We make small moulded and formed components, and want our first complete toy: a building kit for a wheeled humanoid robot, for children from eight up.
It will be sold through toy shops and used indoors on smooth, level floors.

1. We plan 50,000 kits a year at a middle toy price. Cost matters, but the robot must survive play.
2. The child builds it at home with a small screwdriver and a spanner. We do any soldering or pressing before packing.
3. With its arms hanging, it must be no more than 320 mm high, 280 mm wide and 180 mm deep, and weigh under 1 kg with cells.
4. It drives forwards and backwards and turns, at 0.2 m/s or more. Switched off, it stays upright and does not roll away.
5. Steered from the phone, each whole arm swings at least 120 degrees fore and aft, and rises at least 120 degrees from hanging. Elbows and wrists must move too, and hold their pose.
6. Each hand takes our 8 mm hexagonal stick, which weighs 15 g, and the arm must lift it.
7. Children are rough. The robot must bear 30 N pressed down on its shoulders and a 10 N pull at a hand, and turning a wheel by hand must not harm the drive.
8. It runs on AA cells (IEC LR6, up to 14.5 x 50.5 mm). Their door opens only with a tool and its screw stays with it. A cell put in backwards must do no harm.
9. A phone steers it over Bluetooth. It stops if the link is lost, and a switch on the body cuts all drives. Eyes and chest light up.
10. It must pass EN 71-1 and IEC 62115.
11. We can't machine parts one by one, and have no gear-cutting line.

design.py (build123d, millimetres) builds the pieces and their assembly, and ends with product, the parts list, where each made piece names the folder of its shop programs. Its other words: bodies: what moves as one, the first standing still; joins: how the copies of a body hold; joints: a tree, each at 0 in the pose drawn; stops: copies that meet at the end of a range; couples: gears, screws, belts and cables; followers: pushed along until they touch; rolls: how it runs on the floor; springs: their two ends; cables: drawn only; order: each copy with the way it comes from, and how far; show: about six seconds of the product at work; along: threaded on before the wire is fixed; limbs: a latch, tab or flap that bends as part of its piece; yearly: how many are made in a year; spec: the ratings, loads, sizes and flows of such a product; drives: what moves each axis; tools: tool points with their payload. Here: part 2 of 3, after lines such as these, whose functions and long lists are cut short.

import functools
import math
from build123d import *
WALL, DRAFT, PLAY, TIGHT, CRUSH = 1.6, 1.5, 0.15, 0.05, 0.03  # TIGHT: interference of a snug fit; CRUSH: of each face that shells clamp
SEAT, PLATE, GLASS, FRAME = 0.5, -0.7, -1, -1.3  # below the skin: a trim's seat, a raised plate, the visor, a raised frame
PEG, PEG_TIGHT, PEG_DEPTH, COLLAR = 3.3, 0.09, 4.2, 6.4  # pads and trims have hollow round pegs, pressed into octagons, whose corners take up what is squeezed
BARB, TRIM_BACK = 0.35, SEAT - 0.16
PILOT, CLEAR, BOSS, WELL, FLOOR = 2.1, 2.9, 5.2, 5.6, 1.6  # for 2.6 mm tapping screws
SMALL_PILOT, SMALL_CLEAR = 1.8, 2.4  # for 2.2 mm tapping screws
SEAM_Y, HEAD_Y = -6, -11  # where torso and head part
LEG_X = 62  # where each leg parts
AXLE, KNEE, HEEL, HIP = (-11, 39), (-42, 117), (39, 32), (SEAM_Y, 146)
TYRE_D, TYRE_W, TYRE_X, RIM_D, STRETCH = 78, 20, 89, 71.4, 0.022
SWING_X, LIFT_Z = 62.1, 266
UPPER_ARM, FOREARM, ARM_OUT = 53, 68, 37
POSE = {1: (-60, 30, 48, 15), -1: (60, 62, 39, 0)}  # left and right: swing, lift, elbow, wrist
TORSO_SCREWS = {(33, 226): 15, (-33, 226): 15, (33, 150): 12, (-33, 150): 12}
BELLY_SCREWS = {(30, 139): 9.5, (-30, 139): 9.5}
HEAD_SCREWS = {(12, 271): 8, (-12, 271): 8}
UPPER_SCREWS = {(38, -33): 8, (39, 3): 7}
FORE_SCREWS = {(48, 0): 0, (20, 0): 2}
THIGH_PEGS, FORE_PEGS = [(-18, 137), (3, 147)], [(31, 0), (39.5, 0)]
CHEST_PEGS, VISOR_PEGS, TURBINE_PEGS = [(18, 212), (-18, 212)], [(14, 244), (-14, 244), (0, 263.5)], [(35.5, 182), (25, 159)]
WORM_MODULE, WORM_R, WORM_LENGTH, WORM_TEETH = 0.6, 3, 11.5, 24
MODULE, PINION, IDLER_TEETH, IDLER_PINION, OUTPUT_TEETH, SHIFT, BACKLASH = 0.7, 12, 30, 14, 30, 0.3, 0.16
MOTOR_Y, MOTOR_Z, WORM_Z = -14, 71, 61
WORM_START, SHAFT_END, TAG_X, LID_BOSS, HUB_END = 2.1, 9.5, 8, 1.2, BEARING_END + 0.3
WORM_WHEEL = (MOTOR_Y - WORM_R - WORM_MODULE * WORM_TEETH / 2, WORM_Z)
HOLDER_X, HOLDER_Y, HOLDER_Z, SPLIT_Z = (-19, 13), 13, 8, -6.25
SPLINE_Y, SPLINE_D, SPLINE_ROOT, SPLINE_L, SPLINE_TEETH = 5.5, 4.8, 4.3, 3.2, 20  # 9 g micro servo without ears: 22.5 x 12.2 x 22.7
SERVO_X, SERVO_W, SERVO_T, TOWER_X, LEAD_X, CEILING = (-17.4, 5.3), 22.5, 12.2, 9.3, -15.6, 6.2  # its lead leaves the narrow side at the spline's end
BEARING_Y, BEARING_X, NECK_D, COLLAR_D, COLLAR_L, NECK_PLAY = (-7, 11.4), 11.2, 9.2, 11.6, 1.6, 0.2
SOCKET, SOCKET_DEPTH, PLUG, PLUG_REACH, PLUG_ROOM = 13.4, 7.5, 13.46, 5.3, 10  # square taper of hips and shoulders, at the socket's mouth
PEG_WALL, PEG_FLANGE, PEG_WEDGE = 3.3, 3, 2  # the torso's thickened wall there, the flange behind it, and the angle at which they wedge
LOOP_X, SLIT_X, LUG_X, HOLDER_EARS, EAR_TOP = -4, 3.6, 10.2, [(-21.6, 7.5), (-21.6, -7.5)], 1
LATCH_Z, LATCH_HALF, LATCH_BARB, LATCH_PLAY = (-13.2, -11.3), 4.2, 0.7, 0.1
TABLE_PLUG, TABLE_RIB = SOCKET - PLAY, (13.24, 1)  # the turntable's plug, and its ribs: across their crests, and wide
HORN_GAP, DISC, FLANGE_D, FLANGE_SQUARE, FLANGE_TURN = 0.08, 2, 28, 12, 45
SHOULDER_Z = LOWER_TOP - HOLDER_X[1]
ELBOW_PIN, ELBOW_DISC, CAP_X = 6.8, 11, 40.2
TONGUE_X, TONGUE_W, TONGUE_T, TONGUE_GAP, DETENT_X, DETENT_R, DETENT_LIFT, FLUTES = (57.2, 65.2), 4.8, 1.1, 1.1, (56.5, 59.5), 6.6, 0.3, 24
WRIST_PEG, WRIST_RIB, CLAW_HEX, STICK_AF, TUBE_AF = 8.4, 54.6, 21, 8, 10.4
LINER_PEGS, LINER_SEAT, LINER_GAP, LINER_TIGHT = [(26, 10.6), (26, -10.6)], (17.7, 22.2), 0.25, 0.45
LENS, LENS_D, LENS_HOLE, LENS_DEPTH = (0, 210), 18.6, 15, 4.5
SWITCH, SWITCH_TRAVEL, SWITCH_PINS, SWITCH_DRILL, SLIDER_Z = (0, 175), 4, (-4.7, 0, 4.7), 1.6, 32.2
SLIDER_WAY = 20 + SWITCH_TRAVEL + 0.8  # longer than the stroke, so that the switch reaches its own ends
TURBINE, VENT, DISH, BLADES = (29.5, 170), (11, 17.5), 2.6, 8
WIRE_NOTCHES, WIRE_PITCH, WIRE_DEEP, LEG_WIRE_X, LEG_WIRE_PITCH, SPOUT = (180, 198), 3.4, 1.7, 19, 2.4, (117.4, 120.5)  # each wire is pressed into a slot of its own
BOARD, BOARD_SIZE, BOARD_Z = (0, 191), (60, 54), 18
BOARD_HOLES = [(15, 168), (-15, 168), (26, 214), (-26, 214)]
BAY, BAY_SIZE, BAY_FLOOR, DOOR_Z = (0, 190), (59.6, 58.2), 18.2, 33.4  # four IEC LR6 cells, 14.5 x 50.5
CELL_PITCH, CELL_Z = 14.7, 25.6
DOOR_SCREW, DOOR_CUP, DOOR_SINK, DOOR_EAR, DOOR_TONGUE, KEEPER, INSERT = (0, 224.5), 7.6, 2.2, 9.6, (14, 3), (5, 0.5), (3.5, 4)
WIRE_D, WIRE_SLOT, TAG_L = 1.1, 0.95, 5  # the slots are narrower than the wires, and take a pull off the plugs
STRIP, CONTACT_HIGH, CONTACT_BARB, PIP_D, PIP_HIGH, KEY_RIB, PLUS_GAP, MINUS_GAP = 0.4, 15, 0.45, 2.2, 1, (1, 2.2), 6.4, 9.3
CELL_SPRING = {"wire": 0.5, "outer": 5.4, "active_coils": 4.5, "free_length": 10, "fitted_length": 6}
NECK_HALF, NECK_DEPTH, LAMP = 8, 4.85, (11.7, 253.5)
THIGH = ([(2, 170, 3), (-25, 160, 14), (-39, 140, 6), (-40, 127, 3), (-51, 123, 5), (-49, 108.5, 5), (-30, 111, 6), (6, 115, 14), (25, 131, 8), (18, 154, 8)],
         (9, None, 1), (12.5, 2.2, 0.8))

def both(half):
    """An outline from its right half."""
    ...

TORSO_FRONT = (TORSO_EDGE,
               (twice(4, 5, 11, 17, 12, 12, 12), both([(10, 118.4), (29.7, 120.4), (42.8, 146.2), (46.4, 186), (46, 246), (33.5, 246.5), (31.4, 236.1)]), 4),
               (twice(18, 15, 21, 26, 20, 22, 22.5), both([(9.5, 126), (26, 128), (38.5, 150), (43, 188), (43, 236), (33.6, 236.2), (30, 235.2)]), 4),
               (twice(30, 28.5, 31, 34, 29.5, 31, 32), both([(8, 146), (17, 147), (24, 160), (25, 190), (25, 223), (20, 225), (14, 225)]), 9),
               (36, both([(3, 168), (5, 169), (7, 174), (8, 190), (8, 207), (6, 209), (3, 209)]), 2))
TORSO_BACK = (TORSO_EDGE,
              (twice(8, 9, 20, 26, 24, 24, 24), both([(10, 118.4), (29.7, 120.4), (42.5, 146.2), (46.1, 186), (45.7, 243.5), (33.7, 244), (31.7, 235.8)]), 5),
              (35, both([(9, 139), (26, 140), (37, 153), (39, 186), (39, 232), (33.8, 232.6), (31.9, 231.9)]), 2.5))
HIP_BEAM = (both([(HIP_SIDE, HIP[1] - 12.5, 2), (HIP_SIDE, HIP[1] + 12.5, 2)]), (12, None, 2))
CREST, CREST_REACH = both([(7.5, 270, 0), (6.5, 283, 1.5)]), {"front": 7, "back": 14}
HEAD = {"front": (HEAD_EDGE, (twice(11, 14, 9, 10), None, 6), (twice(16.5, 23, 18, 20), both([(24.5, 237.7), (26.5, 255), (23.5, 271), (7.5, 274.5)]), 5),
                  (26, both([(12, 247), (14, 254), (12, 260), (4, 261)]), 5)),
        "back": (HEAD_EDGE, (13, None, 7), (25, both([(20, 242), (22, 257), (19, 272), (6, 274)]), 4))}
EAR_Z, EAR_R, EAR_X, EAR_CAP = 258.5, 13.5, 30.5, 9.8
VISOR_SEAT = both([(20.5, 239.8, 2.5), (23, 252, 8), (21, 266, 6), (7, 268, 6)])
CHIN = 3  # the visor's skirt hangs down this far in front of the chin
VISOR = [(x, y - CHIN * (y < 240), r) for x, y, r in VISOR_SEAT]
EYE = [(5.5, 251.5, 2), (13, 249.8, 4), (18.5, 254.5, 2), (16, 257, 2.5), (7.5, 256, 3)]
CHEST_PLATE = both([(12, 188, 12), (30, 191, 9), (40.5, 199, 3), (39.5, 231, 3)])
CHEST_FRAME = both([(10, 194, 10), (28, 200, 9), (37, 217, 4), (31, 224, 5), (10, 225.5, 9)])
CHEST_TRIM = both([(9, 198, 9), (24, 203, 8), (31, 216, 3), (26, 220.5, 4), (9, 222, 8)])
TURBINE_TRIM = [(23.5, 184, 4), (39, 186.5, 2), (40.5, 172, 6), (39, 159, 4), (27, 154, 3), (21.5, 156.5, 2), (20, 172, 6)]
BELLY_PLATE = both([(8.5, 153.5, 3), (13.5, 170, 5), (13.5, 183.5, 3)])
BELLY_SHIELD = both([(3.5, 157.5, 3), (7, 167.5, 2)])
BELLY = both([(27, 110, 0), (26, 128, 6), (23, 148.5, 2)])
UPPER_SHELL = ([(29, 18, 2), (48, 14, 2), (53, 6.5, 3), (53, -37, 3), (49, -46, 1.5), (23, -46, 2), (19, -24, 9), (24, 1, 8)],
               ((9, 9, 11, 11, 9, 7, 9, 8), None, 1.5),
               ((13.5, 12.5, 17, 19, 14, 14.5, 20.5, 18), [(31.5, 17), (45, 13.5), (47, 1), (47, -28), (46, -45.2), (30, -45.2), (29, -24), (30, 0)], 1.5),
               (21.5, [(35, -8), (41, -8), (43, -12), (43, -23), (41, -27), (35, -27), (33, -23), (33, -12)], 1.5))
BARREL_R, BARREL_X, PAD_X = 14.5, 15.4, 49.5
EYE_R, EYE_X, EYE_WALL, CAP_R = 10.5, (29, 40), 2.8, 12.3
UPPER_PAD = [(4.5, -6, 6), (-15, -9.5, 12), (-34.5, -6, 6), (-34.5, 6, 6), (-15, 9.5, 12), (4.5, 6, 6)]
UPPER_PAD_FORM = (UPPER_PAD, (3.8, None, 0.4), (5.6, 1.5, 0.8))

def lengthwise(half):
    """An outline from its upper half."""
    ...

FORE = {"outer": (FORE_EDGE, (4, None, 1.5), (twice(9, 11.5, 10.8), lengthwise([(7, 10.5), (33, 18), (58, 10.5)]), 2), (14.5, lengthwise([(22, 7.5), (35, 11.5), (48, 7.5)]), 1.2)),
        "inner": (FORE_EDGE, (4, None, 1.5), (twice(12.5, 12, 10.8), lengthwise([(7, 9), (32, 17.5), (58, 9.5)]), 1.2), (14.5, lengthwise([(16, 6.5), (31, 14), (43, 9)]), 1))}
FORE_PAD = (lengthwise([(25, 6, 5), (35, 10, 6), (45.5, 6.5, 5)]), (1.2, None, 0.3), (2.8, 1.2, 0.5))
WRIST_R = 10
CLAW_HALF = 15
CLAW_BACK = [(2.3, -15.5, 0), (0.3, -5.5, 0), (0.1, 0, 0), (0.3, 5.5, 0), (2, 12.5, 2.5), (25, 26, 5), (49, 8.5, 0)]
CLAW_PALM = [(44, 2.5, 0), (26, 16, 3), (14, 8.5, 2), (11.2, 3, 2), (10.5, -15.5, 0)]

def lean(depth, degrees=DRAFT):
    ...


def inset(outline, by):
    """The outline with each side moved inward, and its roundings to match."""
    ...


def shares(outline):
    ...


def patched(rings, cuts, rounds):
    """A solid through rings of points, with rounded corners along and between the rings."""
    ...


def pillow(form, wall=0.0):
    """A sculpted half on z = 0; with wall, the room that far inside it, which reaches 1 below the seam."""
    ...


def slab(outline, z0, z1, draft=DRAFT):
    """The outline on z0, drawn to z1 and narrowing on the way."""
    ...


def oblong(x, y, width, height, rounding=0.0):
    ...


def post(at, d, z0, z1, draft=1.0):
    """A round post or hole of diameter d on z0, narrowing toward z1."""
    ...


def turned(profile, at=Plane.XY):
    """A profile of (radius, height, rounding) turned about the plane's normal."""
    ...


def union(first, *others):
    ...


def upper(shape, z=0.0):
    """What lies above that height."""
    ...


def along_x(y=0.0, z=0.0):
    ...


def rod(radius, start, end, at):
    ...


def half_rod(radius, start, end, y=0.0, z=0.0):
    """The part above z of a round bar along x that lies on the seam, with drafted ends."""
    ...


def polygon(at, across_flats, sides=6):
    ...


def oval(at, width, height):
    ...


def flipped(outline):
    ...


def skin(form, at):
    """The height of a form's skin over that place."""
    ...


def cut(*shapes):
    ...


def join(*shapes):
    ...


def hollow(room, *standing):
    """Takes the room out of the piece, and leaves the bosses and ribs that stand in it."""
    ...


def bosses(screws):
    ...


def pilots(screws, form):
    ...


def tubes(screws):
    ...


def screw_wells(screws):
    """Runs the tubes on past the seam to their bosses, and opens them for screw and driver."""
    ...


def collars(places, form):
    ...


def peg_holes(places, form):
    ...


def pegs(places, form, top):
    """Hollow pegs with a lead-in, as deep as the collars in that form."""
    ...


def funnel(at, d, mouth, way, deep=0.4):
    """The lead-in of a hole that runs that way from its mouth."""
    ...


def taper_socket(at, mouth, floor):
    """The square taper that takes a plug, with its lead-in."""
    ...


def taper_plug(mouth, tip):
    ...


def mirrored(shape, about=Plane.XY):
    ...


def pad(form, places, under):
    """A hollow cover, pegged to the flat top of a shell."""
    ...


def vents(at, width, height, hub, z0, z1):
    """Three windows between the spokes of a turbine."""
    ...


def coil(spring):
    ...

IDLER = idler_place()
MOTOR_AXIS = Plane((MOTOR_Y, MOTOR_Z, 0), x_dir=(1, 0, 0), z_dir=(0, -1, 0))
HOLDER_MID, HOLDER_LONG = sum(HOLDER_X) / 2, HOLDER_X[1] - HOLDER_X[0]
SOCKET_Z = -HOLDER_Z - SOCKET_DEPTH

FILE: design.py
def side_pocket(side, grow=0.0):
    """The framed recess in each flank of the socket."""
    return Plane((0, 0, SOCKET_Z + 4.4), x_dir=(1, 0, 0), z_dir=(0, side, 0)) * slab(oblong(0, 0, SOCKET + grow, 5.8 + grow), SOCKET / 2 + WALL - grow / 2, HOLDER_Y + 0.05, -1)


def latch_slot(grow=0.0):
    return slab(oblong(-SOCKET / 2 - 0.85, 0, 2.4 + grow, 2 * (LATCH_HALF + LATCH_BARB + PLAY) + grow), LATCH_Z[0] - LATCH_PLAY - grow / 2, 0, -0.7)


def bearing_bore():
    return rod((NECK_D + NECK_PLAY) / 2, BEARING_X - 1, HOLDER_X[1] + 1, along_x(SPLINE_Y))


def bearing_foot(grow=0.0):
    """The lower half of the horn's bearing, which rises from the base into the cover's end wall."""
    return slab(oblong((BEARING_X + HOLDER_X[1]) / 2, sum(BEARING_Y) / 2, HOLDER_X[1] - BEARING_X + 6 * grow, BEARING_Y[1] - BEARING_Y[0] + 2 * grow), 0, SPLIT_Z - 0.5, 0)


def collar_cradle():
    """Stiffens the bearing's foot from behind."""
    start = TOWER_X + 0.3
    block = slab([(start, BEARING_Y[0]), (BEARING_X + 1, BEARING_Y[0]), (BEARING_X + 1, BEARING_Y[1] - 0.2), (start, BEARING_Y[1] - 0.2)], SPLIT_Z - 0.5, -0.6, 0.6)
    return block.cut(rod(COLLAR_D / 2 + 0.2, 0, BEARING_X, along_x(SPLINE_Y)), slab(oblong(10, 2 * SPLINE_Y, 9, 6), -3.6, 1, 0))


def crush_ribs(z):
    """They clamp the servo's case between base and cover."""
    return [slab(oblong(sum(SERVO_X) / 2, y, 19, 1.2), z, math.copysign(SERVO_T / 2 - CRUSH, z), 20) for y in (9, -9)]


@functools.cache
def make_servo_base():
    with BuildPart() as piece:
        join(slab(oblong(HOLDER_MID, 0, HOLDER_LONG, 2 * HOLDER_Y), SPLIT_Z, -HOLDER_Z, 0), slab(oblong(0, 0, SOCKET + 3.6, 2 * HOLDER_Y - 0.02), -HOLDER_Z, SOCKET_Z, 1))
        join(*(Plane.XZ.offset(y) * slab(both([(8, -11.6), (12.6, 0.2 - HOLDER_Z)]), -0.7, 0.7, 0) for y in (10.6, -10.6)))  # gussets
        join(union(bearing_foot(), *collar_cradle().solids()) - bearing_bore(), *crush_ribs(SPLIT_Z - 0.2))
        cut(*taper_socket((0, 0), SOCKET_Z, -HOLDER_Z), side_pocket(1), side_pocket(-1))
        join(post((0, 0), WELL + 2.2, -HOLDER_Z, SOCKET_Z + PLUG_REACH, 2), *(post(at, 4.6, -HOLDER_Z, EAR_TOP - WALL) for at in HOLDER_EARS))
        join(*(slab([(x, y - 2), (x + 3.2, y - 4.6), (x + 3.2, y + 4.6), (x, y + 2)], -HOLDER_Z, SPLIT_Z, 0) for x, y in HOLDER_EARS))
        for side in (1, -1):  # the loops that hook over the cover's catches
            with BuildSketch(Plane.XZ.offset(-side * HOLDER_Y)):
                with Locations((LOOP_X, -1.75)):
                    Rectangle(10, 12.5)
                with Locations((LOOP_X, -2.3)):
                    Rectangle(4.8, 8.6, mode=Mode.SUBTRACT)
            extrude(amount=-side * 1.3)
            cut(Plane.YZ.offset(LOOP_X - 6) * slab([(side * HOLDER_Y, SPLIT_Z), (side * (HOLDER_Y + 0.15), 4.6), (side * (HOLDER_Y - 1), 4.6)], 0, 12, 0))
        cut(latch_slot(), post((0, 0), WELL - 0.3, SOCKET_Z + PLUG_REACH + FLOOR, 0, -1), *(post(at, SMALL_PILOT, 0, -9, 0.5) for at in HOLDER_EARS))
        cut(post((0, 0), CLEAR, -12, -7, 0))
    return piece.part


def make_right_servo_base():
    return mirrored(make_servo_base(), Plane.XZ)


def cover_form(wall=0.0):
    return Pos(0, 0, SPLIT_Z) * pillow((oblong(HOLDER_MID, 0, HOLDER_LONG, 2 * HOLDER_Y - 0.1, 0.6), (HOLDER_Z - SPLIT_Z, 0.17, 0.5)), wall)


def cover_notches(grow=0.0):
    """For the base's half of the bearing, a slit in each flank, and the servo's lead at the rear corners."""
    return [bearing_foot(0.05 + grow), *(slab(oblong(SLIT_X, s * HOLDER_Y, 2.6 + grow, 5), SPLIT_Z - 1, 5.6 + grow, 0.6) for s in (1, -1)),
            *(slab(oblong(LEAD_X - 1.4, s * HOLDER_Y, 6 + grow, 5 + grow), SPLIT_Z - 1, 3 + grow, 1) for s in (1, -1))]


@functools.cache
def make_servo_cover():
    chevron = [(-12, 0), (-7, 5), (-5.6, 5), (-10.4, 0), (-5.6, -5), (-7, -5)]
    with BuildPart() as piece:
        join(cover_form())
        join(*(slab(oblong(x + 0.7, y, 6, 4.8, 1.8), EAR_TOP - WALL, EAR_TOP) for x, y in HOLDER_EARS))
        for side in (1, -1):
            join(Plane.YZ.offset(LOOP_X - 2.2) * slab([(side * (HOLDER_Y - 0.5), -1.5), (side * (HOLDER_Y + 0.65), 1.2), (side * (HOLDER_Y + 0.65), 1.9), (side * (HOLDER_Y - 0.5), 1.9)], 0, 4.4, 0))
            join(slab(oblong(LUG_X, side * (HOLDER_Y - 0.1), 2.8, 2.2, 0.9), -2.6, 2.6))
        hollow(cover_form(1.4), slab(oblong(0, 0, 50, 50), CEILING, HOLDER_Z, 0), slab(oblong(BEARING_X + 1.98, 0, 4, 30), HOLDER_Z, SPLIT_Z - 1, 0.6), *crush_ribs(CEILING + 0.2))
        cut(*cover_notches(), bearing_bore(), *(post(at, SMALL_CLEAR, -2, 2, 0) for at in HOLDER_EARS))
        relief = [chevron, flipped(chevron), oblong(0, 8, 12, 1.2), oblong(0, -8, 12, 1.2), oblong(0, 0, 7, 1.2), oblong(0, 3.5, 5, 1.2), oblong(0, -3.5, 5, 1.2)]
        cut(*(Pos(HOLDER_MID, 0) * slab(shape, HOLDER_Z - 0.35, HOLDER_Z + 1, 0) for shape in relief))
    return piece.part


def make_right_servo_cover():
    return mirrored(make_servo_cover(), Plane.XZ)


def make_servo_case():
    with BuildPart() as piece:
        with Locations((sum(SERVO_X) / 2, 0, 0)):
            Box(SERVO_X[1] - SERVO_X[0], SERVO_W, SERVO_T)
        with Locations((LEAD_X, SERVO_W / 2, 0)):
            Box(1.6, 2, 4)  # the root of its lead
        join(rod(5.7, SERVO_X[1], TOWER_X, along_x(SPLINE_Y)), rod(2.6, SERVO_X[1], TOWER_X - 1.9, along_x(-1)))
        cut(rod(SPLINE_D / 2 + 0.03, TOWER_X - 7, TOWER_X + 1, along_x(SPLINE_Y)))
    return piece.part


def serration(play, z0, z1):
    corners = [((SPLINE_ROOT if k % 2 else SPLINE_D) / 2 + play, math.pi * k / SPLINE_TEETH) for k in range(2 * SPLINE_TEETH)]
    return slab([(r * math.cos(a), r * math.sin(a)) for r, a in corners], z0, z1, 0)


def make_servo_spline():
    """z = 0 at the top of the gear tower."""
    with BuildPart() as piece:
        join(post((0, 0), SPLINE_D + 0.02, -6.9, 0, 0), serration(0, 0, SPLINE_L))
        cut(post((0, 0), 2, -2.5, 4, 0))
    return piece.part


HORN_X = HOLDER_X[1] + HORN_GAP  # a horn's z = 0: the underside of its disc
SPLINE_Z, COLLAR_Z = TOWER_X - HORN_X, BEARING_X - HORN_GAP - HORN_X
HUB_TOP = SPLINE_Z + SPLINE_L + 1.2


def spline_hub():
    # Fits the servo's 4.8 mm spline of 20 teeth, and is held by its M2 screw
    join(post((0, 0), NECK_D, COLLAR_Z, 0.5, 0), post((0, 0), COLLAR_D, COLLAR_Z, COLLAR_Z - COLLAR_L))
    cut(serration(0.02, SPLINE_Z, SPLINE_Z + SPLINE_L), funnel((0, 0), SPLINE_ROOT, COLLAR_Z - COLLAR_L, 1, 0.5), post((0, 0), 2.2, -2, 6, 0), post((0, 0), 4.8, HUB_TOP, 6, -2))


def latch_window(side, grow=0.0):
    top = DISC + LATCH_Z[1] - SOCKET_Z + LATCH_PLAY
    return slab(oblong(side * (PLUG_ROOM / 2 + 3.7), 0, 8, 2 * (LATCH_HALF + PLAY + 0.1) + grow), top + grow / 2, top - 2.4 - grow / 2, 0)


def make_turntable():
    """Its plug goes into the upper module by hand: only a straight rib in the middle of each face grips, near the tip, where the walls give."""
    tip = DISC + SOCKET_DEPTH - 0.3
    with BuildPart() as piece:
        join(post((0, 0), 20, 0, DISC), slab(oblong(0, 0, TABLE_PLUG, TABLE_PLUG, 1), DISC, tip, 1))
        join(*(slab(oblong(0, 0, *size), DISC, tip, 0) for size in (TABLE_RIB, reversed(TABLE_RIB))))
        cut(slab(oblong(0, 0, PLUG_ROOM, PLUG_ROOM), DISC, 12, -1), latch_window(1), latch_window(-1))
        spline_hub()
    return piece.part


def make_latch():
    """A fork whose barbs snap behind the turntable's wall; their steep ramps let it be pulled out again."""
    back, catch, (low, high) = -17.5, 0.05 - PLUG_ROOM / 2, LATCH_Z
    prong = [(back + 1, 2.6), (-0.5, 2.6), (-0.5, 3.6), (catch + 0.9, LATCH_HALF + LATCH_BARB), (catch + 0.3, LATCH_HALF + LATCH_BARB), (catch - 0.1, LATCH_HALF), (back + 1, LATCH_HALF)]
    with BuildPart() as piece:
        for z, way in ((-HOLDER_Z - 0.4, 1), (SOCKET_Z + 0.8, -1)):
            join(slab(oblong(back + 4.4, 0, 8.8, 13.6, 0.8), low, z, 1) - slab(oblong(back + 7.8, 0, 12, 10.6), low - 0.5 * way, z + way, -1))
        join(slab(prong, low, high, 0), slab([(x, -y) for x, y in prong], low, high, 0))
    return piece.part


def make_joint_peg():
    """Holds a hip or a shoulder. A screw draws the socket onto its taper, the torso's halves clamp its neck, and their walls wedge in under its roof-shaped flange."""
    top, half = PEG_WALL + PLUG_REACH, PLUG / 2 + 2
    roof = Plane.YZ * slab([(0, 0), (-10, -lean(10, PEG_WEDGE)), (-10, -9), (10, -9), (10, -lean(10, PEG_WEDGE))], -10, 10, 0)
    with BuildPart() as piece:
        join(slab(oblong(0, 0, 2 * half, 2 * half, 1.5), 0, -PEG_FLANGE) & roof, slab(oblong(0, 0, PLUG, PLUG, 1), PEG_WALL, -1, -0.6), taper_plug(PEG_WALL, top))
        hollow(slab(oblong(0, 0, PLUG_ROOM, PLUG_ROOM, 0.6), 0, top + 1, -1), post((0, 0), BOSS + 0.2, -1, top))
        cut(post((0, 0), PILOT, top + 0.5, -PEG_FLANGE - 1, 0.5))
    return piece.part


FLANGE_DISC, LUG_Z = BARREL_X - HORN_X, BARREL_X + WALL + 0.12 - HORN_X


def flange_square(less=0.0):
    return slab(oblong(0, 0, FLANGE_SQUARE - less, FLANGE_SQUARE - less, 0.8), FLANGE_DISC - 1, 12 + 20 * abs(less), 0.7)


def make_arm_flange():
    """Its square stands on a corner, and the upper arm's halves clamp it in their V notches."""
    with BuildPart() as piece:
        join(post((0, 0), FLANGE_D, 0, FLANGE_DISC), flange_square(), slab(oblong(0, 0, 6, FLANGE_SQUARE + 4), LUG_Z, LUG_Z + 1.8))
        cut(slab(oblong(0, 0, FLANGE_SQUARE - 3.2, FLANGE_SQUARE - 3.2, 0.6), FLANGE_DISC, 13, -1))
        spline_hub()
    return piece.part


# ---------------------------------------------------------------- arms

@functools.cache
def upper_arm_form(wall=0.0):
    return union(pillow(UPPER_SHELL, wall), half_rod(BARREL_R - wall, BARREL_X + wall, 35, z=-bool(wall)))


def elbow_eye(wall=0.0):
    eye = half_rod(EYE_R - wall, EYE_X[0] + wall, EYE_X[1] - wall, -UPPER_ARM, -bool(wall))
    return union(eye, slab(oblong(sum(EYE_X) / 2, 6 - UPPER_ARM, 10.2 - 2 * wall, 13), -bool(wall), 8 - wall)) if wall else eye


FLANGE_PLACE = Pos(HORN_X, 0) * along_x().location * Rot(0, 0, FLANGE_TURN)


def upper_arm_notches(grow=0.0):
    """For the flange's square, the pad, the elbow's pin, the forearm's disc and the elbow cap."""
    elbow = along_x(-UPPER_ARM)
    return [FLANGE_PLACE * flange_square(2 * (CRUSH - grow)), along_x() * slab(inset(UPPER_PAD, -PLAY - grow), PAD_X + 1, 55, 0),
            rod(ELBOW_PIN / 2 + PLAY + grow, 20, 45, elbow), half_rod(ELBOW_DISC + 0.4 + grow, 15, EYE_X[0] + 0.1 + grow, -UPPER_ARM, -1),
            half_rod(CAP_R + 0.4 + grow, EYE_X[1] - 0.1 - grow, 56, -UPPER_ARM, -1)]


@functools.cache
def upper_arm(side):
    form, (square, window, pin, *clear) = upper_arm_form(), upper_arm_notches()
    ribs = [slab(oblong(23.6, 0, 1.7, 26), BARREL_R, 0, 0.7), slab(oblong(PAD_X - 3.5, -18, 7.1, 1.6), 22, 2, 0.6)]
    # A thick end wall and two ribs carry the eye when the elbow is forced against its stop
    ribs += [slab(oblong(36, 7.2 - UPPER_ARM, 44, 7.4), 22, 0, 0.7), *(slab(oblong(x, -34, 2, 22), 22, 0, 0.6) for x in (30.2, 43.4 if side == "front" else 41))]
    with BuildPart() as piece:
        join(form)
        cut(*clear)
        join(elbow_eye())
        hollow(upper_arm_form(WALL), *ribs, *(bosses if side == "front" else tubes)(UPPER_SCREWS))
        cut(elbow_eye(EYE_WALL))
        cut(square, window, pin)
        if side == "front":
            cut(*pilots(UPPER_SCREWS, form))
        else:
            screw_wells(UPPER_SCREWS)
    return piece.part


def make_left_front_upper_arm():
    return upper_arm("front")


def make_right_front_upper_arm():
    return mirrored(upper_arm("front"))


def make_right_rear_upper_arm():
    return upper_arm("rear")


def make_left_rear_upper_arm():
    return mirrored(upper_arm("rear"))


def make_upper_arm_pad():
    """Its brim is shut in between the upper arm's halves; x runs up the arm."""
    with BuildPart() as piece:
        join(pillow(UPPER_PAD_FORM), slab(oblong(-15, 0, 22, 19.4, 1.5), 0, 1.25))
        cut(pillow(UPPER_PAD_FORM, 1.3))
    return piece.part


def elbow_key(z0, z1, grow=0.0):
    """The two flats that turn the cap with the forearm."""
    return slab(oblong(0, 0, 9, 4.8 + grow), z0, z1, 0)


def make_elbow_cap():
    tip, r = EYE_X[0] - 2.6 - CAP_X, ELBOW_PIN / 2
    with BuildPart() as piece:
        join(turned([(0, 12.2), (5, 12.2, 0.4), (6.6, 10.8), (6.7, 8.8), (10.2, 8.8, 0.4), (CAP_R - 0.15, 7, 0.4), (CAP_R, 0), (CAP_R - 1.5, 0), (CAP_R - 1.7, 6.2), (9.6, 7.2),
                     (8.7, 7.2), (8.6, 0.9), (6.9, 0.9), (6.85, 0.1), (5.9, 0.1), (5.7, 7.2), (4.9, 8), (4.8, 10.4), (r + 0.2, 10.4), (r - 0.05, tip + 0.4), (r - 0.4, tip), (0, tip)]))
        cut(post((0, 0), 9, tip - 1, tip + 2.5, 0) - elbow_key(tip - 2, tip + 3), post((0, 0), PILOT + 0.05, tip - 1, 10, 0.5))
    return piece.part


@functools.cache
def forearm_form(side, wall=0.0):
    return union(pillow(FORE[side], wall), half_rod(WRIST_R - wall, 52, FOREARM - 0.2 - wall, z=-bool(wall)))


DISC_Z, DISC_TOP = ARM_OUT - EYE_X[0] + 0.1, 18
ELBOW_SCREW_Z = DISC_Z + 2.5 + FLOOR


def forearm_notches(side, grow=0.0):
    """For the claw's peg and for the elbow."""
    elbow = post((0, 0), 2 * (CAP_R + 0.7 + grow), -1, 16, 1) if side == "outer" else post((0, 0), 2 * (EYE_R + 1 + grow), -1, DISC_Z + grow, 1)
    return [rod(WRIST_PEG / 2 + 0.1 + grow, WRIST_RIB - 2, FOREARM + 1, along_x()), elbow]


def forearm_ribs():
    return [slab(oblong(WRIST_RIB, 0, 1.7, 32), 12, 0, 0.7)]


def make_outer_forearm():
    form = forearm_form("outer")
    with BuildPart() as piece:
        join(form)
        hollow(forearm_form("outer", WALL), *forearm_ribs(), *bosses(FORE_SCREWS), *collars(FORE_PEGS, form))
        cut(*forearm_notches("outer"), *pilots(FORE_SCREWS, form), *peg_holes(FORE_PEGS, form))
    return piece.part


def tongue_window(grow=0.0):
    """The tongue with the slot round it."""
    start, root = TONGUE_X[0] - TONGUE_GAP, TONGUE_X[1]
    return slab(oblong((start + root) / 2, 0, root - start + 2 * grow, TONGUE_W + 2 * (TONGUE_GAP + grow), 0.5), 6, 14, 0)


def make_inner_forearm():
    r = ELBOW_DISC
    disc = turned([(0, DISC_Z), (5, DISC_Z), (5.1, DISC_TOP - 3), (r - 1.9, DISC_TOP - 3), (r - 1.6, DISC_Z), (r, DISC_Z), (r - 0.2, DISC_TOP - 1.4, 0.5),
                   (8.2, DISC_TOP - 1.4), (7.6, DISC_TOP, 0.4), (0, DISC_TOP)])
    under, tip = WRIST_R - TONGUE_T, DETENT_R - DETENT_LIFT
    tongue = slab(oblong(sum(TONGUE_X) / 2 + 0.25, 0, TONGUE_X[1] - TONGUE_X[0] + 0.5, TONGUE_W, 0.4), under, 12, 0) & rod(WRIST_R, 50, 80, along_x())
    pip = Plane.YZ * slab(both([(0.15, tip), (0.85, tip + 0.7), (0.95, under + 0.3)]), TONGUE_X[0] + 0.1, DETENT_X[1] - 0.3, 0)
    with BuildPart() as piece:
        join(forearm_form("inner"))
        hollow(forearm_form("inner", WALL), *forearm_ribs(), *tubes(FORE_SCREWS))
        cut(*forearm_notches("inner"), post((0, 0), 2 * r - 1.6, 0, 20, 0), tongue_window())
        join(disc, tongue, pip)
        screw_wells(FORE_SCREWS)
        cut(post((0, 0), WELL + 0.4, ELBOW_SCREW_Z, 20, -3), post((0, 0), ELBOW_PIN + 0.2, DISC_Z - 1, ELBOW_SCREW_Z - FLOOR, 0) & elbow_key(0, 20, 0.2))
        cut(post((0, 0), CLEAR, 5, 15, 0))
    return piece.part


def make_forearm_pad():
    return pad(FORE_PAD, FORE_PEGS, pillow(FORE["outer"]))


def claw_body(profile, half, edge=None):
    """A profile of (x, z) drawn across the hand, with flanks that lean in toward its back; edge: the profile on the flanks."""
    ring = lambda shape, side, less: [Vector(q[0], side * (half - less - 0.02 * q[1]), q[1]) for q in shape]
    if not edge:
        return patched([ring(profile, -1, 0), ring(profile, 1, 0)], shares(profile), [(0, 0), (0, 0)])
    rings = [ring(edge, -1, 0), ring(profile, -1, 1.3), ring(profile, 1, 1.3), ring(edge, 1, 0)]
    return patched(rings, shares(profile), [(0, 0), (0.4, 0.025), (0.025, 0.4), (0, 0)])


CLAW = CLAW_BACK + CLAW_PALM
THUMB_X = CLAW_BACK[0][0] + 1.4
FINGER_GAPS = ((-7.4, 17), (0, 29), (7.4, 17))


def under_back(depth):
    """The back of the hand, that deep under its skin, from the wrist to beyond the fingertips."""
    (x0, z0, _), (x1, z1, _) = CLAW_BACK[-2:]
    return inset([*CLAW_BACK[:-1], (x0 + 1.3 * (x1 - x0), z0 + 1.3 * (z1 - z0), 0), (40, -22, 0)], depth)[4:7]


def claw_room(wall):
    """The hollow of the hand, open toward the palm and the fingertips."""
    return claw_body([(THUMB_X + wall - 2, -20, 0), (THUMB_X + wall - 1.7, 4.6, 0), *under_back(1.25 * wall), (50, -20, 0)], CLAW_HALF + 0.3 - wall)


def palm(depth):
    """The palm's profile, that far inside the hand, from the fingertips to the thumb."""
    (x0, z0, _), (x1, z1, _) = CLAW_PALM[:2]
    line = inset([(2 * x0 - x1, 2 * z0 - z1, 0), *CLAW_PALM[1:-1], (CLAW_PALM[-1][0] - 0.7, -34, 0), (60, -34, 0)], -depth)
    way = Vector(z1 - z0, x0 - x1).normalized() * depth
    return [(x0 + way.X, z0 + way.Y, 0), *line[1:-2], (CLAW_PALM[-1][0] - depth, CLAW_PALM[-1][1], 0)]


def under_palm(depth):
    return claw_body([*palm(depth), (44, -15.5, 0)], 40)

def make_claw():
    edge = inset(CLAW, 1.1)
    edge = [q if 3 < k < 6 else CLAW[k] for k, q in enumerate(edge)]
    edge[6] = (CLAW[6][0] - 0.7, CLAW[6][1] - 0.84, 0)
    r, collar, end = WRIST_PEG / 2, -2.2, WRIST_RIB - 1.2 - FOREARM
    deep, (back, front) = DETENT_LIFT + 0.15, (x - FOREARM for x in DETENT_X)
    flutes = [tuple(Vector(x, y).rotate(Axis.Z, 360 * k / FLUTES))[:2] for k in range(FLUTES) for x, y in ((DETENT_R, -deep), (DETENT_R - deep, 0), (DETENT_R, deep))]
    peg = turned([(0, 2), (r + 0.7, 2), (r + 0.7, 0), (r, -0.05), (r, collar + 0.05), (r + 1.6, collar - 0.03), (r + 1.5, collar - 1.8), (r, collar - 1.9), (r, end + 0.5), (r - 0.5, end), (0, end)], along_x())
    with BuildPart() as piece:
        join(claw_body(CLAW, CLAW_HALF + 0.3, edge))
        cut(*(slab(oblong(start + 20, y, 40, 3, 1.4), 0, 30, -2) - claw_body([(3, 0, 0), *under_back(1.1), (40, -10, 0)], 20) for y, start in FINGER_GAPS))
        hollow(claw_room(2), slab(polygon((CLAW_HEX, 0), TUBE_AF), 0, 30, -0.5) - under_palm(1.5 + LINER_GAP), *(post(at, PEG + 2.4, LINER_SEAT[0], 30, -1) for at in LINER_PEGS))
        join(peg, along_x() * slab(flutes, back, front, 0), along_x() * post((0, 0), 2 * (DETENT_R - deep) - 0.1, front, front + 0.2, 85))
        cut(*(post(at, PEG, LINER_SEAT[0] - 0.3, LINER_SEAT[1], 0) for at in LINER_PEGS))
        cut(slab(polygon((CLAW_HEX, 0), STICK_AF), 0, 30, -0.5), turned([(0, 0.4), (1.65, 0.4), (1.8, end - 1), (0, end - 1)], along_x()))  # 8 mm hexagon for the stick
    return piece.part


def make_claw_liner():
    """A soft grip: its pegs and the thumb's tip are squeezed into the claw."""
    (x0, z0, _), (x1, z1, _) = CLAW_PALM[0], CLAW_BACK[-1]
    out = Vector(z1 - z0, x0 - x1).normalized()
    beyond = lambda q, by, rounding=0: (q[0] + by * out.X, q[1] + by * out.Y, rounding)
    near, far, r, (low, high) = palm(0.0), palm(1.5), (PEG + LINER_TIGHT) / 2, LINER_SEAT
    with BuildPart() as piece:
        join(claw_body([beyond(near[0], 0.8), *near[1:], *reversed(far[1:]), beyond(far[0], 0.8)], CLAW_HALF - 1.7 - LINER_GAP))
        join(claw_body([beyond(near[0], LINER_GAP), beyond((x1, z1), LINER_GAP), beyond((x1, z1), 1.6, 0.5), beyond(near[0], 1.6, 0.5)], CLAW_HALF + 0.2))  # fingertips
        join(slab(oblong((THUMB_X + near[-1][0]) / 2 - 0.1, 0, near[-1][0] - THUMB_X - 0.8, 2 * (CLAW_HALF - 1.4) + LINER_TIGHT), near[-1][1], near[-1][1] + 1.4))  # the thumb's tip
        cut(*(slab(oblong(x1 + 3.6, y, 10, 2.6, 1), 0, 12, -2) for y, _ in FINGER_GAPS))
        for at in LINER_PEGS:
            join(turned([(0, low - 2), (r + 0.02, low - 2), (r, low - 0.1), (r, high - 0.9), (r - 0.4, high - 0.4), (0, high - 0.4)], Plane((*at, 0))) - under_palm(0.7))
        cut(slab(polygon((CLAW_HEX, 0), STICK_AF), 0, 30, -0.5))
    return piece.part


# ---------------------------------------------------------------- torso

@functools.cache
def chest(wall=0.0):
    return pillow(TORSO_FRONT, wall)


@functools.cache
def torso_form(side, wall=0.0):
    return union(chest(wall) if side == "front" else pillow(TORSO_BACK, wall), pillow(HIP_BEAM, wall))


def patch(outline, form, draft=DRAFT):
    """What lies in the outline, from well under the skin up to that form."""
    return slab(outline, 12, 40, draft) & form


def recess(outline, form):
    return slab(outline, 12, 40, -1) - form


def wire_slot(at, along, grow):
    """Grips one wire; along: the axis on which the wire passes."""
    size = (12, WIRE_SLOT + 2 * grow)
    return slab(oblong(*at, *(size if along == "x" else reversed(size))), -1, WIRE_DEEP + 0.7 + grow, 0.6)


def torso_notches(side, grow=0.0):
    """Along the seam: hips and shoulders; in the front, the wires, the neck and the belly panel too."""
    across = lambda z, height, depth: [slab(oblong(s * 46, z, 12, height + 2 * grow), -1, depth + grow, 0.7) for s in (1, -1)]
    notches = [n for z in (HIP[1], SHOULDER_Z) for n in across(z, PLUG + 0.3, PLUG / 2)]
    if side == "front":
        notches += [n for z in WIRE_NOTCHES for n in across(z, 3 * WIRE_PITCH, 0.8)] + [wire_slot((s * 46, z + k * WIRE_PITCH), "x", grow) for s in (1, -1) for z in WIRE_NOTCHES for k in (-1, 0, 1)]
        notches += [slab(oblong(0, 236, 2 * (NECK_HALF + 0.05 + grow), 6), -1, SEAM_Y - HEAD_Y + NECK_DEPTH + grow, 0.7), slab(inset(BELLY, -0.5 - grow), -1, 38, 1)]
    return notches


LENS_Z = TORSO_FRONT[-1][0] - SEAT
HIP_PEG_X, SHOULDER_PEG_X = LEG_X - THIGH[-1][0] - PLUG_REACH - PEG_WALL, SWING_X + SOCKET_Z - PEG_WALL


def peg_seats():
    """Thicker walls at hips and shoulders, which wedge in between each peg's flange and its socket."""
    return [slab(oblong(s * (x + 5 - CRUSH), z, 10, 21), 0, 30, -PEG_WEDGE) for x, z in ((HIP_PEG_X, HIP[1]), (SHOULDER_PEG_X, SHOULDER_Z)) for s in (1, -1)]


def shoulder_lands():
    """The shoulders' sockets bear on these."""
    return [slab(oblong(s * (SHOULDER_PEG_X + PEG_WALL - 0.6), SHOULDER_Z, 1.2, SOCKET + 3.6), 0, 10, 0.6) for s in (1, -1)]


def dishes(wall=0.0):
    """The hollow behind each turbine's spokes, or with wall the cup round it."""
    return [recess(oval((s * TURBINE[0], TURBINE[1]), VENT[0] - 0.4 + 2 * wall, VENT[1] - 0.4 + 2 * wall), Pos(0, 0, -DISH - wall) * chest()) for s in (1, -1)]


def fan(at):
    blades = [Pos(*at) * Rot(0, 0, 360 * (k + 0.5) / BLADES) * slab(oblong(6, 0, 9, 1.3), 20, 33, 0.7) for k in range(BLADES)]
    return union(post(at, 5.6, 20, 33), *blades) & Pos(0, 0, -1.2) * chest()


def make_torso_front():
    form, turbines = chest(), (TURBINE_TRIM, flipped(TURBINE_TRIM))
    places = CHEST_PEGS + TURBINE_PEGS + flipped(TURBINE_PEGS)
    guide = slab(oblong(*SWITCH, SLIDER_WAY + 2.8, 11.4), 36, SLIDER_Z - 0.2, 1)
    with BuildPart() as piece:
        join(torso_form("front"), *shoulder_lands())
        join(patch(CHEST_PLATE, chest(PLATE)), patch(BELLY_PLATE, chest(PLATE)))
        join(slab(CHEST_FRAME, 14, 40) & chest(FRAME))
        hollow(torso_form("front", WALL), *bosses(TORSO_SCREWS | BELLY_SCREWS), *collars(places, form), *(post(at, 4.6, BOARD_Z + 1.6, 40, -0.7) for at in BOARD_HOLES), guide,
               post(LENS, LENS_HOLE + 3, LENS_Z - LENS_DEPTH, 40, -1), *peg_seats(), *dishes(WALL))
        cut(*(dish - fan((s * TURBINE[0], TURBINE[1])) for s, dish in zip((1, -1), dishes())))
        cut(*(recess(shape, chest(SEAT)) for shape in (CHEST_TRIM, *turbines)), *(recess(shape, chest(0.1)) for shape in (BELLY_SHIELD, oblong(*SWITCH, 20, 7.4, 3.6))))
        cut(*torso_notches("front"))
        cut(*pilots(TORSO_SCREWS | BELLY_SCREWS, form), *peg_holes(places, form), *(post(at, SMALL_PILOT, BOARD_Z, skin(form, at) - 3, 0.5) for at in BOARD_HOLES),
            post(LENS, LENS_HOLE, 29, 40, 0),
            slab(oblong(*SWITCH, 12, 4.8, 2.4), 32, 40, 0), slab(oblong(*SWITCH, SLIDER_WAY, 8.4), 30, SLIDER_Z + 1.5, 0))
    return piece.part


DOOR_HALF = [(9, BAY_SIZE[1] / 2 + DOOR_EAR, 2.5), (13, BAY_SIZE[1] / 2 + 1.8, 1.5), (BAY_SIZE[0] / 2 + 1.8, BAY_SIZE[1] / 2 + 1.8, 2.5)]
DOOR = both([(x, BAY[1] + y, r) for x, y, r in lengthwise(DOOR_HALF)])
DOOR_FOOT, KEEPER_Z = BAY[1] - DOOR_HALF[0][1], DOOR_Z - DOOR_SINK - KEEPER[1] - 0.1


def bay(wall=0.0):
    """The cell bay with the rebate for its door, or with wall the box round them."""
    return [slab(oblong(*BAY, BAY_SIZE[0] + 2 * wall, BAY_SIZE[1] + 2 * wall, 0.5 + wall), BAY_FLOOR - wall, 37, -0.7),
            slab(inset(DOOR, -0.2 - wall), DOOR_Z - wall, 38, -3)]


def door_pocket(wall=0.0):
    """For the door's cup, the washer that keeps its screw, and the insert."""
    return [post(DOOR_SCREW, d + 2 * wall, z - wall, 36, draft) for d, z, draft in ((DOOR_CUP + 0.3, DOOR_Z - DOOR_SINK, -1), (KEEPER[0] + 0.4, KEEPER_Z, -1), (INSERT[0], KEEPER_Z - INSERT[1] - 1, 0))]


def door_window(grow=0.0):
    """Takes the door's tongue under the skin."""
    return slab(oblong(0, DOOR_FOOT + 1.6, DOOR_TONGUE[0] + 0.4 + 2 * grow, 2 * DOOR_TONGUE[1] + 4 + 2 * grow), DOOR_Z + 0.05, 29, -1)


def key_rib(end):
    """Stands before the contacts at that end of the bay, with a narrow gap at each plus and a wide one at each minus."""
    y = BAY[1] + end * (BAY_SIZE[1] / 2 - sum(KEY_RIB) / 2)
    gaps = [slab(oblong((k - 1.5) * CELL_PITCH, y, MINUS_GAP if (-1) ** k == end else PLUS_GAP, 4), BAY_FLOOR - 2, 36, -0.6) for k in range(4)]
    return slab(oblong(0, y, BAY_SIZE[0] + 1, KEY_RIB[1] - KEY_RIB[0] + 0.1), BAY_FLOOR - 1, DOOR_Z - 4, 0.6).cut(*gaps).solids()


def make_torso_back():
    # The back, with its cell bay and the slots for the contacts
    low, high = (BAY[1] + s * (BAY_SIZE[1] / 2 - 0.2) for s in (-1, 1))
    stops = [(0, low, 1.3), *((s * CELL_PITCH, high, 1.3) for s in (1, -1)), *((s * (2 * CELL_PITCH + 0.6), y, 2.5) for s in (1, -1) for y in (low, high))]
    posts = [slab(oblong(x, y, width, 2.8), BAY_FLOOR - 1, DOOR_Z - 4.5, 0.6) for x, y, width in stops]  # at the contacts' ends
    cradles = [slab(oblong(k * CELL_PITCH, BAY[1], 1.6, 40), BAY_FLOOR - 1, BAY_FLOOR + 3) for k in (-1, 0, 1)]
    with BuildPart() as piece:
        join(torso_form("back"), *shoulder_lands())
        hollow(torso_form("back", WALL), *tubes(TORSO_SCREWS), *bay(WALL), *peg_seats(), *door_pocket(1.8),
               slab(oblong(DOOR_SCREW[0], DOOR_SCREW[1] - 3.4, 5, 2.4), KEEPER_Z - INSERT[1] - 2.8, 36, -1))
        cut(*door_pocket(), door_window())
        cut(union(*bay()).cut(*key_rib(1), *key_rib(-1), *posts, *cradles), *torso_notches("back"))
        screw_wells(TORSO_SCREWS)
        cut(*(slab(oblong(s * 1.5 * CELL_PITCH, BAY[1] + BAY_SIZE[1] / 2 - 0.5, 3.6, 1.1), 15, BAY_FLOOR + 0.5, 0) for s in (1, -1)))
    return piece.part


def make_cell_door():
    with BuildPart() as piece:
        join(slab(DOOR, DOOR_Z, DOOR_Z + WALL), post(DOOR_SCREW, DOOR_CUP, DOOR_Z, DOOR_Z - DOOR_SINK), slab(oblong(0, DOOR_FOOT, DOOR_TONGUE[0], 2 * DOOR_TONGUE[1], 1), DOOR_Z, DOOR_Z - 1.5, 10))
        cut(post(DOOR_SCREW, WELL - 0.3, DOOR_Z + WALL - DOOR_SINK, DOOR_Z + 3, -1), post(DOOR_SCREW, CLEAR, DOOR_Z - 3, DOOR_Z + 3, 0))
        join(*(slab(oblong(0, BAY[1] + y, BAY_SIZE[0] - 2, 1.2), DOOR_Z, DOOR_Z - 0.5) for y in (14, -14)))
    return piece.part


def belly_slots(grow=0.0):
    return [wire_slot((s * LEG_WIRE_X + k * LEG_WIRE_PITCH / 2, SPOUT[0] + 5.5), "y", grow) for s in (1, -1) for k in (1, -1)]


def belly_ears():
    """They are screwed to bosses in the torso's front."""
    return [slab(oblong(x - math.copysign(2.1, x), y, 11, 6.2), z, z - FLOOR, 0.6) for (x, y), z in BELLY_SCREWS.items()]


def make_belly_panel():
    legs = [slab(oblong(x - math.copysign(4.6, x), y, 6, 6.2), z, 40, -0.6) for (x, y), z in BELLY_SCREWS.items()]
    spouts = [Plane.XZ * slab(oblong(s * LEG_WIRE_X, 0, 9, 8.4, 2.5), -SPOUT[1], -SPOUT[0], 8) for s in (1, -1)]
    with BuildPart() as piece:
        join(slab(inset(BELLY, -0.25), -1, 38, 1) & chest(), *map(upper, spouts))
        hollow(chest(WALL), *legs)
        join(*belly_ears())
        cut(*belly_slots(), *(post(at, CLEAR, 0, z + 0.5, 0) for at, z in BELLY_SCREWS.items()))
    return piece.part


def trim(outline, places, form, top=PLATE, shell=None):
    """A thin panel that lies in its seat on a curved skin, with pegs behind; shell: the skin that has their collars, if it is another."""
    join(patch(inset(outline, -0.1), form(top), 1))
    cut(form(TRIM_BACK))
    join(*(peg & form(0.0) for peg in pegs(places, (shell or form)(0.0), 40)))


def make_chest_trim():
    with BuildPart() as piece:
        trim(CHEST_TRIM, CHEST_PEGS, chest)
        join(*((post(at, 12.4, 28, 40) - post(at, 9.6, 27, 41, -1) + post(at, 5, 28, 40) & chest(FRAME)) - chest(0.1) for at in CHEST_PEGS))
        cut(post(LENS, LENS_D + 0.4, 30, 40, 0))
    return piece.part


def make_left_turbine_trim():
    with BuildPart() as piece:
        trim(TURBINE_TRIM, TURBINE_PEGS, chest)
        join(patch(oval(TURBINE, VENT[0] + 4.4, VENT[1] + 4.6), chest(FRAME)) - chest(0.1))
        cut(*vents(TURBINE, *VENT, 5, 24, 40), post(TURBINE, 2, 24, 40, 0))
    return piece.part


def make_right_turbine_trim():
    return mirrored(make_left_turbine_trim(), Plane.YZ)


def make_chest_lens():
    """Two fingers snap behind its collar in the chest."""
    r, stem, tip = LENS_D / 2, (LENS_HOLE + TIGHT) / 2, -LENS_DEPTH - 1.5
    barb = [(stem, -LENS_DEPTH - 0.15), (stem + BARB, -LENS_DEPTH - 0.15), (stem + BARB, -LENS_DEPTH - 0.5), (stem - 0.3, tip)]
    with BuildPart() as piece:
        join(turned([(0, 3.6), (4.5, 3.6, 3), (6.6, 2), (r - 0.1, 1.8, 0.6), (r, 0), (stem, 0), *barb, (stem - 1.2, tip), (stem - 1.4, 0.4), (4, 2, 3), (0, 2)]))
        for side in (1, -1):
            cut(slab(oblong(0, side * 6.5, 20, 7), tip - 1, -2.6, 1), slab(oblong(0, side * 3.1, 20, 1.5), tip - 1.5, -0.4, 1))
    return piece.part


def make_switch_slider():
    """z = 0 under its plate; the sleeve below takes the switch's lever."""
    with BuildPart() as piece:
        join(slab(oblong(0, 0, 20, 8), 0, 1.3, 0), post((-1.6, 0), 4.2, 1.3, 5, 2), slab(oblong(0, 0, 5.6, 5.6, 0.8), 0, -6.4, 1))
        cut(slab(oblong(0, 0, 2.15, 2.15), -7, 0, 0), slab(oblong(0, 0, 3.6, 3.6), -6.5, -5.5, 38))
    return piece.part


def make_switch_case():
    with BuildPart() as piece:
        Box(13, 6.6, 6, align=(Align.CENTER, Align.CENTER, Align.MIN))
        cut(slab(oblong(0, 0, 2 + SWITCH_TRAVEL, 2.1), 3, 7, 0))
        join(*(slab(oblong(x, 0, 0.8, 1.2), 0, -3.5, 0) for x in SWITCH_PINS))
    return piece.part


def make_switch_lever():
    with BuildPart() as piece:
        join(slab(oblong(0, 0, 2, 2), 3, 11.1, 0), slab(oblong(0, 0, 2, 2), 11.1, 11.5, 45))
    return piece.part


def make_main_board():
    with BuildPart() as piece:
        with BuildSketch():
            RectangleRounded(*BOARD_SIZE, 2)
            with Locations(*((x - BOARD[0], y - BOARD[1]) for x, y in BOARD_HOLES)):
                Circle(SMALL_CLEAR / 2, mode=Mode.SUBTRACT)
            with Locations(*((x, SWITCH[1] - BOARD[1]) for x in SWITCH_PINS)):
                Circle(SWITCH_DRILL / 2, mode=Mode.SUBTRACT)
        extrude(amount=1.6)
    return piece.part


PIP_Y = CELL_Z - BAY_FLOOR


def contact_outline(pips):
    half = len(pips) * CELL_PITCH / 2 - 0.95
    tag = [(-1.5, 0), (-1.5, -TAG_L), (1.5, -TAG_L), (1.5, 0)] if len(pips) == 1 else []
    return [*tag, *both([(half, 0), (half, 1.5), (half + CONTACT_BARB, 4.2), (half, 5), (half, CONTACT_HIGH)])]


def contact(pips):
    """A plate with a pip for each cell, which meets its nub or centres its spring, and barbs that bite into its slot; a single one has a solder tag."""
    with BuildPart() as piece:
        with BuildSketch() as plate:
            Polygon(*contact_outline(pips), align=None)
            fillet(plate.vertices(), STRIP)
        extrude(amount=STRIP)
        join(*(post((x, PIP_Y), PIP_D + 2 * PIP_HIGH, STRIP, STRIP + PIP_HIGH, 45) for x in pips))
        cut(*(post((x, PIP_Y), PIP_D + 2 * PIP_HIGH, 0, PIP_HIGH, 45) for x in pips))
    return piece.part


BRIDGE_PIPS, TERMINAL_PIPS = (-CELL_PITCH / 2, CELL_PITCH / 2), (0,)


def make_cell_bridge():
    return contact(BRIDGE_PIPS)


def make_cell_terminal():
    return contact(TERMINAL_PIPS)


def make_cell_spring():
    return coil(CELL_SPRING)


def make_cell():
    with BuildPart() as piece:
        join(turned([(0, 0), (6.75, 0), (7.15, 0.5), (7.15, 48.6), (6.75, 49.1), (2.55, 49.1), (2.55, 50.3), (0, 50.3)]))
    return piece.part


# ---------------------------------------------------------------- head

@functools.cache
def face_form(wall=0.0):
    return pillow(HEAD["front"], wall)


@functools.cache
def visor_form(wall=0.0):
    """The face, drawn further down."""
    lower = lambda outline: outline and [(x, y - CHIN * (y < 240), *r) for x, y, *r in outline]
    edge, *levels = HEAD["front"]
    return pillow((lower(edge), *((height, lower(outline), radius) for height, outline, radius in levels)), wall)


@functools.cache
def head_form(side, wall=0.0):
    r, x = EAR_R - wall, EAR_X - wall
    ears = turned([(0, -x), (r - 2, -x, 0.6), (r, 3 - x), (r, x - 3), (r - 2, x, 0.6), (0, x)], along_x(EAR_Z))
    return union(pillow(HEAD[side], wall), upper(ears, -bool(wall)), *([] if wall else [pillow((CREST, (CREST_REACH[side] - 4, None, 2), (CREST_REACH[side] + 3, both([(6.8, 270.5), (5.6, 278.5)]), 0.5)))]))


BRIM_X = EAR_X - 2.9


def head_notches(grow=0.0):
    """For the ear caps with their brims, and the way down the neck."""
    ear = turned([(0, BRIM_X - 0.1), (EAR_CAP + 1.2 + grow, BRIM_X - 0.1), (EAR_CAP + 1.2 + grow, BRIM_X + 1.3 + grow), (EAR_CAP + PLAY + grow, BRIM_X + 1.4 + grow), (EAR_CAP + PLAY + grow, 33), (0, 33)], along_x(EAR_Z))
    return [ear, ear.mirror(Plane.YZ), slab(oblong(0, 236, 2 * (NECK_HALF - WALL + grow), 12), -1, NECK_DEPTH - 1.5 + grow)]


def head_half(side):
    form = head_form(side)
    neck = both([(NECK_HALF + 3, 232.7, 0), (NECK_HALF + 3, 234.6, 0), (NECK_HALF, 234.6, 0), (NECK_HALF, 237.6, 0)])
    ribs = [slab(oblong(s * (BRIM_X - 3.5), EAR_Z, 7.1, 1.6), 26, 2, 0.6) for s in (1, -1)]
    inside = [*bosses(HEAD_SCREWS), *collars(VISOR_PEGS, form)] if side == "front" else tubes(HEAD_SCREWS)
    with BuildPart() as piece:
        join(form, slab(neck, 0, NECK_DEPTH, 0.7))
        hollow(head_form(side, WALL), *ribs, *inside)
        cut(*head_notches())
        if side == "front":
            cut(recess(VISOR_SEAT, face_form(SEAT)))
            cut(*pilots(HEAD_SCREWS, form), *peg_holes(VISOR_PEGS, form), slab(EYE, 20, 30, 0), slab(flipped(EYE), 20, 30, 0))
        else:
            screw_wells(HEAD_SCREWS)
            # A ribbed blade shuts the lamps and their lens in from behind
            join(slab(oblong(0, LAMP[1] + 1.3, 30, 2.1), 24, 1.1 - LAMP_Z, 0.6), slab(oblong(0, LAMP[1] + 3, 2.1, 8), 24, 0.1 - LAMP_Z, 0.6))
    return piece.part


def make_head_front():
    return head_half("front")


def make_head_back():
    return head_half("back")


def make_visor():
    with BuildPart() as piece:
        trim(VISOR, VISOR_PEGS, visor_form, GLASS, face_form)
        cut(*(slab(inset(eye, -PLAY), 15, 30, 0) for eye in (EYE, flipped(EYE))))
    return piece.part


LAMP_Z = 19.4


def make_eye_lens():
    with BuildPart() as piece:
        join(slab(oblong(0, LAMP[1], 37.6, 8.4, 2), LAMP_Z + 1.3, LAMP_Z))
        join(*(slab(inset(eye, -0.07), LAMP_Z + 1.3, 30, 0.5) & visor_form(GLASS) for eye in (EYE, flipped(EYE))))
        cut(*(post((s * LAMP[0], LAMP[1]), 3.02, LAMP_Z - 1, LAMP_Z + 4.4, 0.5) for s in (1, -1)))
    return piece.part


def make_lamp():
    with BuildPart() as piece:
        join(turned([(0, 0), (1.9, 0), (1.9, 1), (1.5, 1), (1.5, 5.16, 1.5), (0, 5.16)]), slab(oblong(0, 0, 3, 0.5), -4, 0, 0))
    return piece.part


def make_ear_cap():
    r = EAR_CAP
    with BuildPart() as piece:
        join(turned([(0, 3.5), (2, 3.5), (r - 0.6, 3.2, 0.5), (r, 2.6), (r, 1.2), (r + 1, 1.2), (r + 1.05, 0), (r - 1.3, 0), (r - 1.5, 1.8), (2, 2), (0, 2)]))
    return piece.part


# ---------------------------------------------------------------- screws and rings

def screw(d, length, head, high, point):
    with BuildPart() as piece:
        join(turned([(0, -length), (0.1 * d, -length), (d / 2, point - length), (d / 2, 0), (head / 2, 0), (head / 2, 0.58 * high), (head / 3, high), (0, high)]))
        cut(*(slab(oblong(0, 0, *size), high + 0.1, 0.45 * high, 0) for size in ((0.5 * head, 0.12 * head), (0.12 * head, 0.5 * head))))
    return piece.part


def make_screw():
    return screw(2.6, 8, 4.9, 2.16, 2.08)


def make_small_screw():
    return screw(2.2, 6.5, 4.2, 1.83, 1.76)


def make_horn_screw():
    return screw(2, 5, 4, 1.6, 0.25)


def make_door_screw():
    return screw(2.5, 6, 5, 2.1, 0.3)


def make_door_washer():
    # Its bore is 2.1, and the screw's thread cuts into it; drawn at the thread's size
    with BuildPart() as piece:
        Cylinder(KEEPER[0] / 2, KEEPER[1], align=(Align.CENTER, Align.CENTER, Align.MIN))
        cut(post((0, 0), 2.45, -1, 1, 0))
    return piece.part


def make_door_insert():
    with BuildPart() as piece:
        Cylinder(INSERT[0] / 2, INSERT[1], align=(Align.CENTER, Align.CENTER, Align.MAX))
        cut(post((0, 0), 2.5, -5, 1, 0))
    return piece.part


def make_elbow_ring():
    with BuildPart() as piece:
        Torus((14 + 1.5) / 2, 1.5 / 2)
    return piece.part


# ---------------------------------------------------------------- where the pieces stand

SIDES, HAND, COPY = (1, -1), {1: "left", -1: "right"}, {1: 1, -1: 2}
OVER = {1: Location(), -1: Rot(0, 180, 0)}
FRONT = Pos(0, SEAM_Y) * Plane.XZ.location
BACK, FACE = FRONT * OVER[-1], Pos(0, HEAD_Y) * Plane.XZ.location
LEG = {s: Pos(s * LEG_X, 0, 0) * Plane.YZ.location for s in SIDES}


def outward(s, x, y, z):
    return Plane((s * x, y, z), x_dir=(0, 0, 1), z_dir=(s, 0, 0)).location


LOWER = {s: outward(s, SWING_X, SEAM_Y, SHOULDER_Z) for s in SIDES}
UPPER = {s: Pos(s * SWING_X, SEAM_Y - SPLINE_Y, LIFT_Z) * Rot(0, 0, s * POSE[s][0] + 90 - 90 * s) for s in SIDES}
ARM = {s: UPPER[s] * Pos(0, s * SPLINE_Y) * Rot(90 - s * POSE[s][1], 0, 0) for s in SIDES}
LOWER_ARM = {s: ARM[s] * Pos(ARM_OUT, -UPPER_ARM) * Rot(-s * POSE[s][2], 0, 0) * Plane((0, 0, 0), x_dir=(0, -1, 0), z_dir=(1, 0, 0)).location for s in SIDES}
WRIST = {s: LOWER_ARM[s] * Pos(FOREARM, 0) * Rot(-s * POSE[s][3], 0, 0) for s in SIDES}
MODULES = [(s, frames[s]) for frames in (LOWER, UPPER) for s in SIDES]
TABLE = {s: UPPER[s] * Pos(0, 0, SOCKET_Z - DISC) for s in SIDES}
FLANGE = {s: ARM[s] * FLANGE_PLACE for s in SIDES}
HORNS = [*TABLE.values(), *FLANGE.values()]
MOTOR = {s: LEG[s] * MOTOR_AXIS.location for s in SIDES}
WHEEL = {s: Pos(s * (TYRE_X - LEG_X), 0, 0) * LEG[s] * Pos(*AXLE) * OVER[s] for s in SIDES}
SLIDER = FRONT * Pos(SWITCH[0] - SWITCH_TRAVEL / 2, SWITCH[1])


def meshed(at, teeth, angle, other, other_teeth):
    """The angle at which a gear at other meshes with one that stands at that angle."""
    line = math.degrees(math.atan2(other[1] - at[1], other[0] - at[0]))
    return line + 180 + 180 / other_teeth - (angle - line) * teeth / other_teeth


IDLER_ANGLE = meshed(AXLE, OUTPUT_TEETH, 0, IDLER, IDLER_PINION)
WORM_WHEEL_ANGLE = meshed(IDLER, IDLER_TEETH, IDLER_ANGLE, WORM_WHEEL, PINION)
WORM_ANGLE = 180 - 360 * (MOTOR_Z - WORM_Z - WORM_START) / (math.pi * WORM_MODULE) + WORM_TEETH * WORM_WHEEL_ANGLE


def contact_place(x, end):
    return BACK * Plane((x, BAY[1] + end * (BAY_SIZE[1] / 2 - 0.05), BAY_FLOOR), x_dir=(end, 0, 0), z_dir=(0, -end, 0)).location


def minus_end(k):
    """Cell k's spring stands here on its plate, with z along the cell."""
    return contact_place((k - 1.5) * CELL_PITCH, (-1) ** k) * Pos(0, PIP_Y, STRIP)


def in_wells(frame, screws, side):
    return [frame * Pos(*at, side * (FLOOR - z)) * OVER[side] for at, z in screws.items()]


SCREWS = {"torso": in_wells(FRONT, TORSO_SCREWS, -1), "belly": in_wells(FRONT, BELLY_SCREWS, -1), "head": in_wells(FACE, HEAD_SCREWS, -1)}
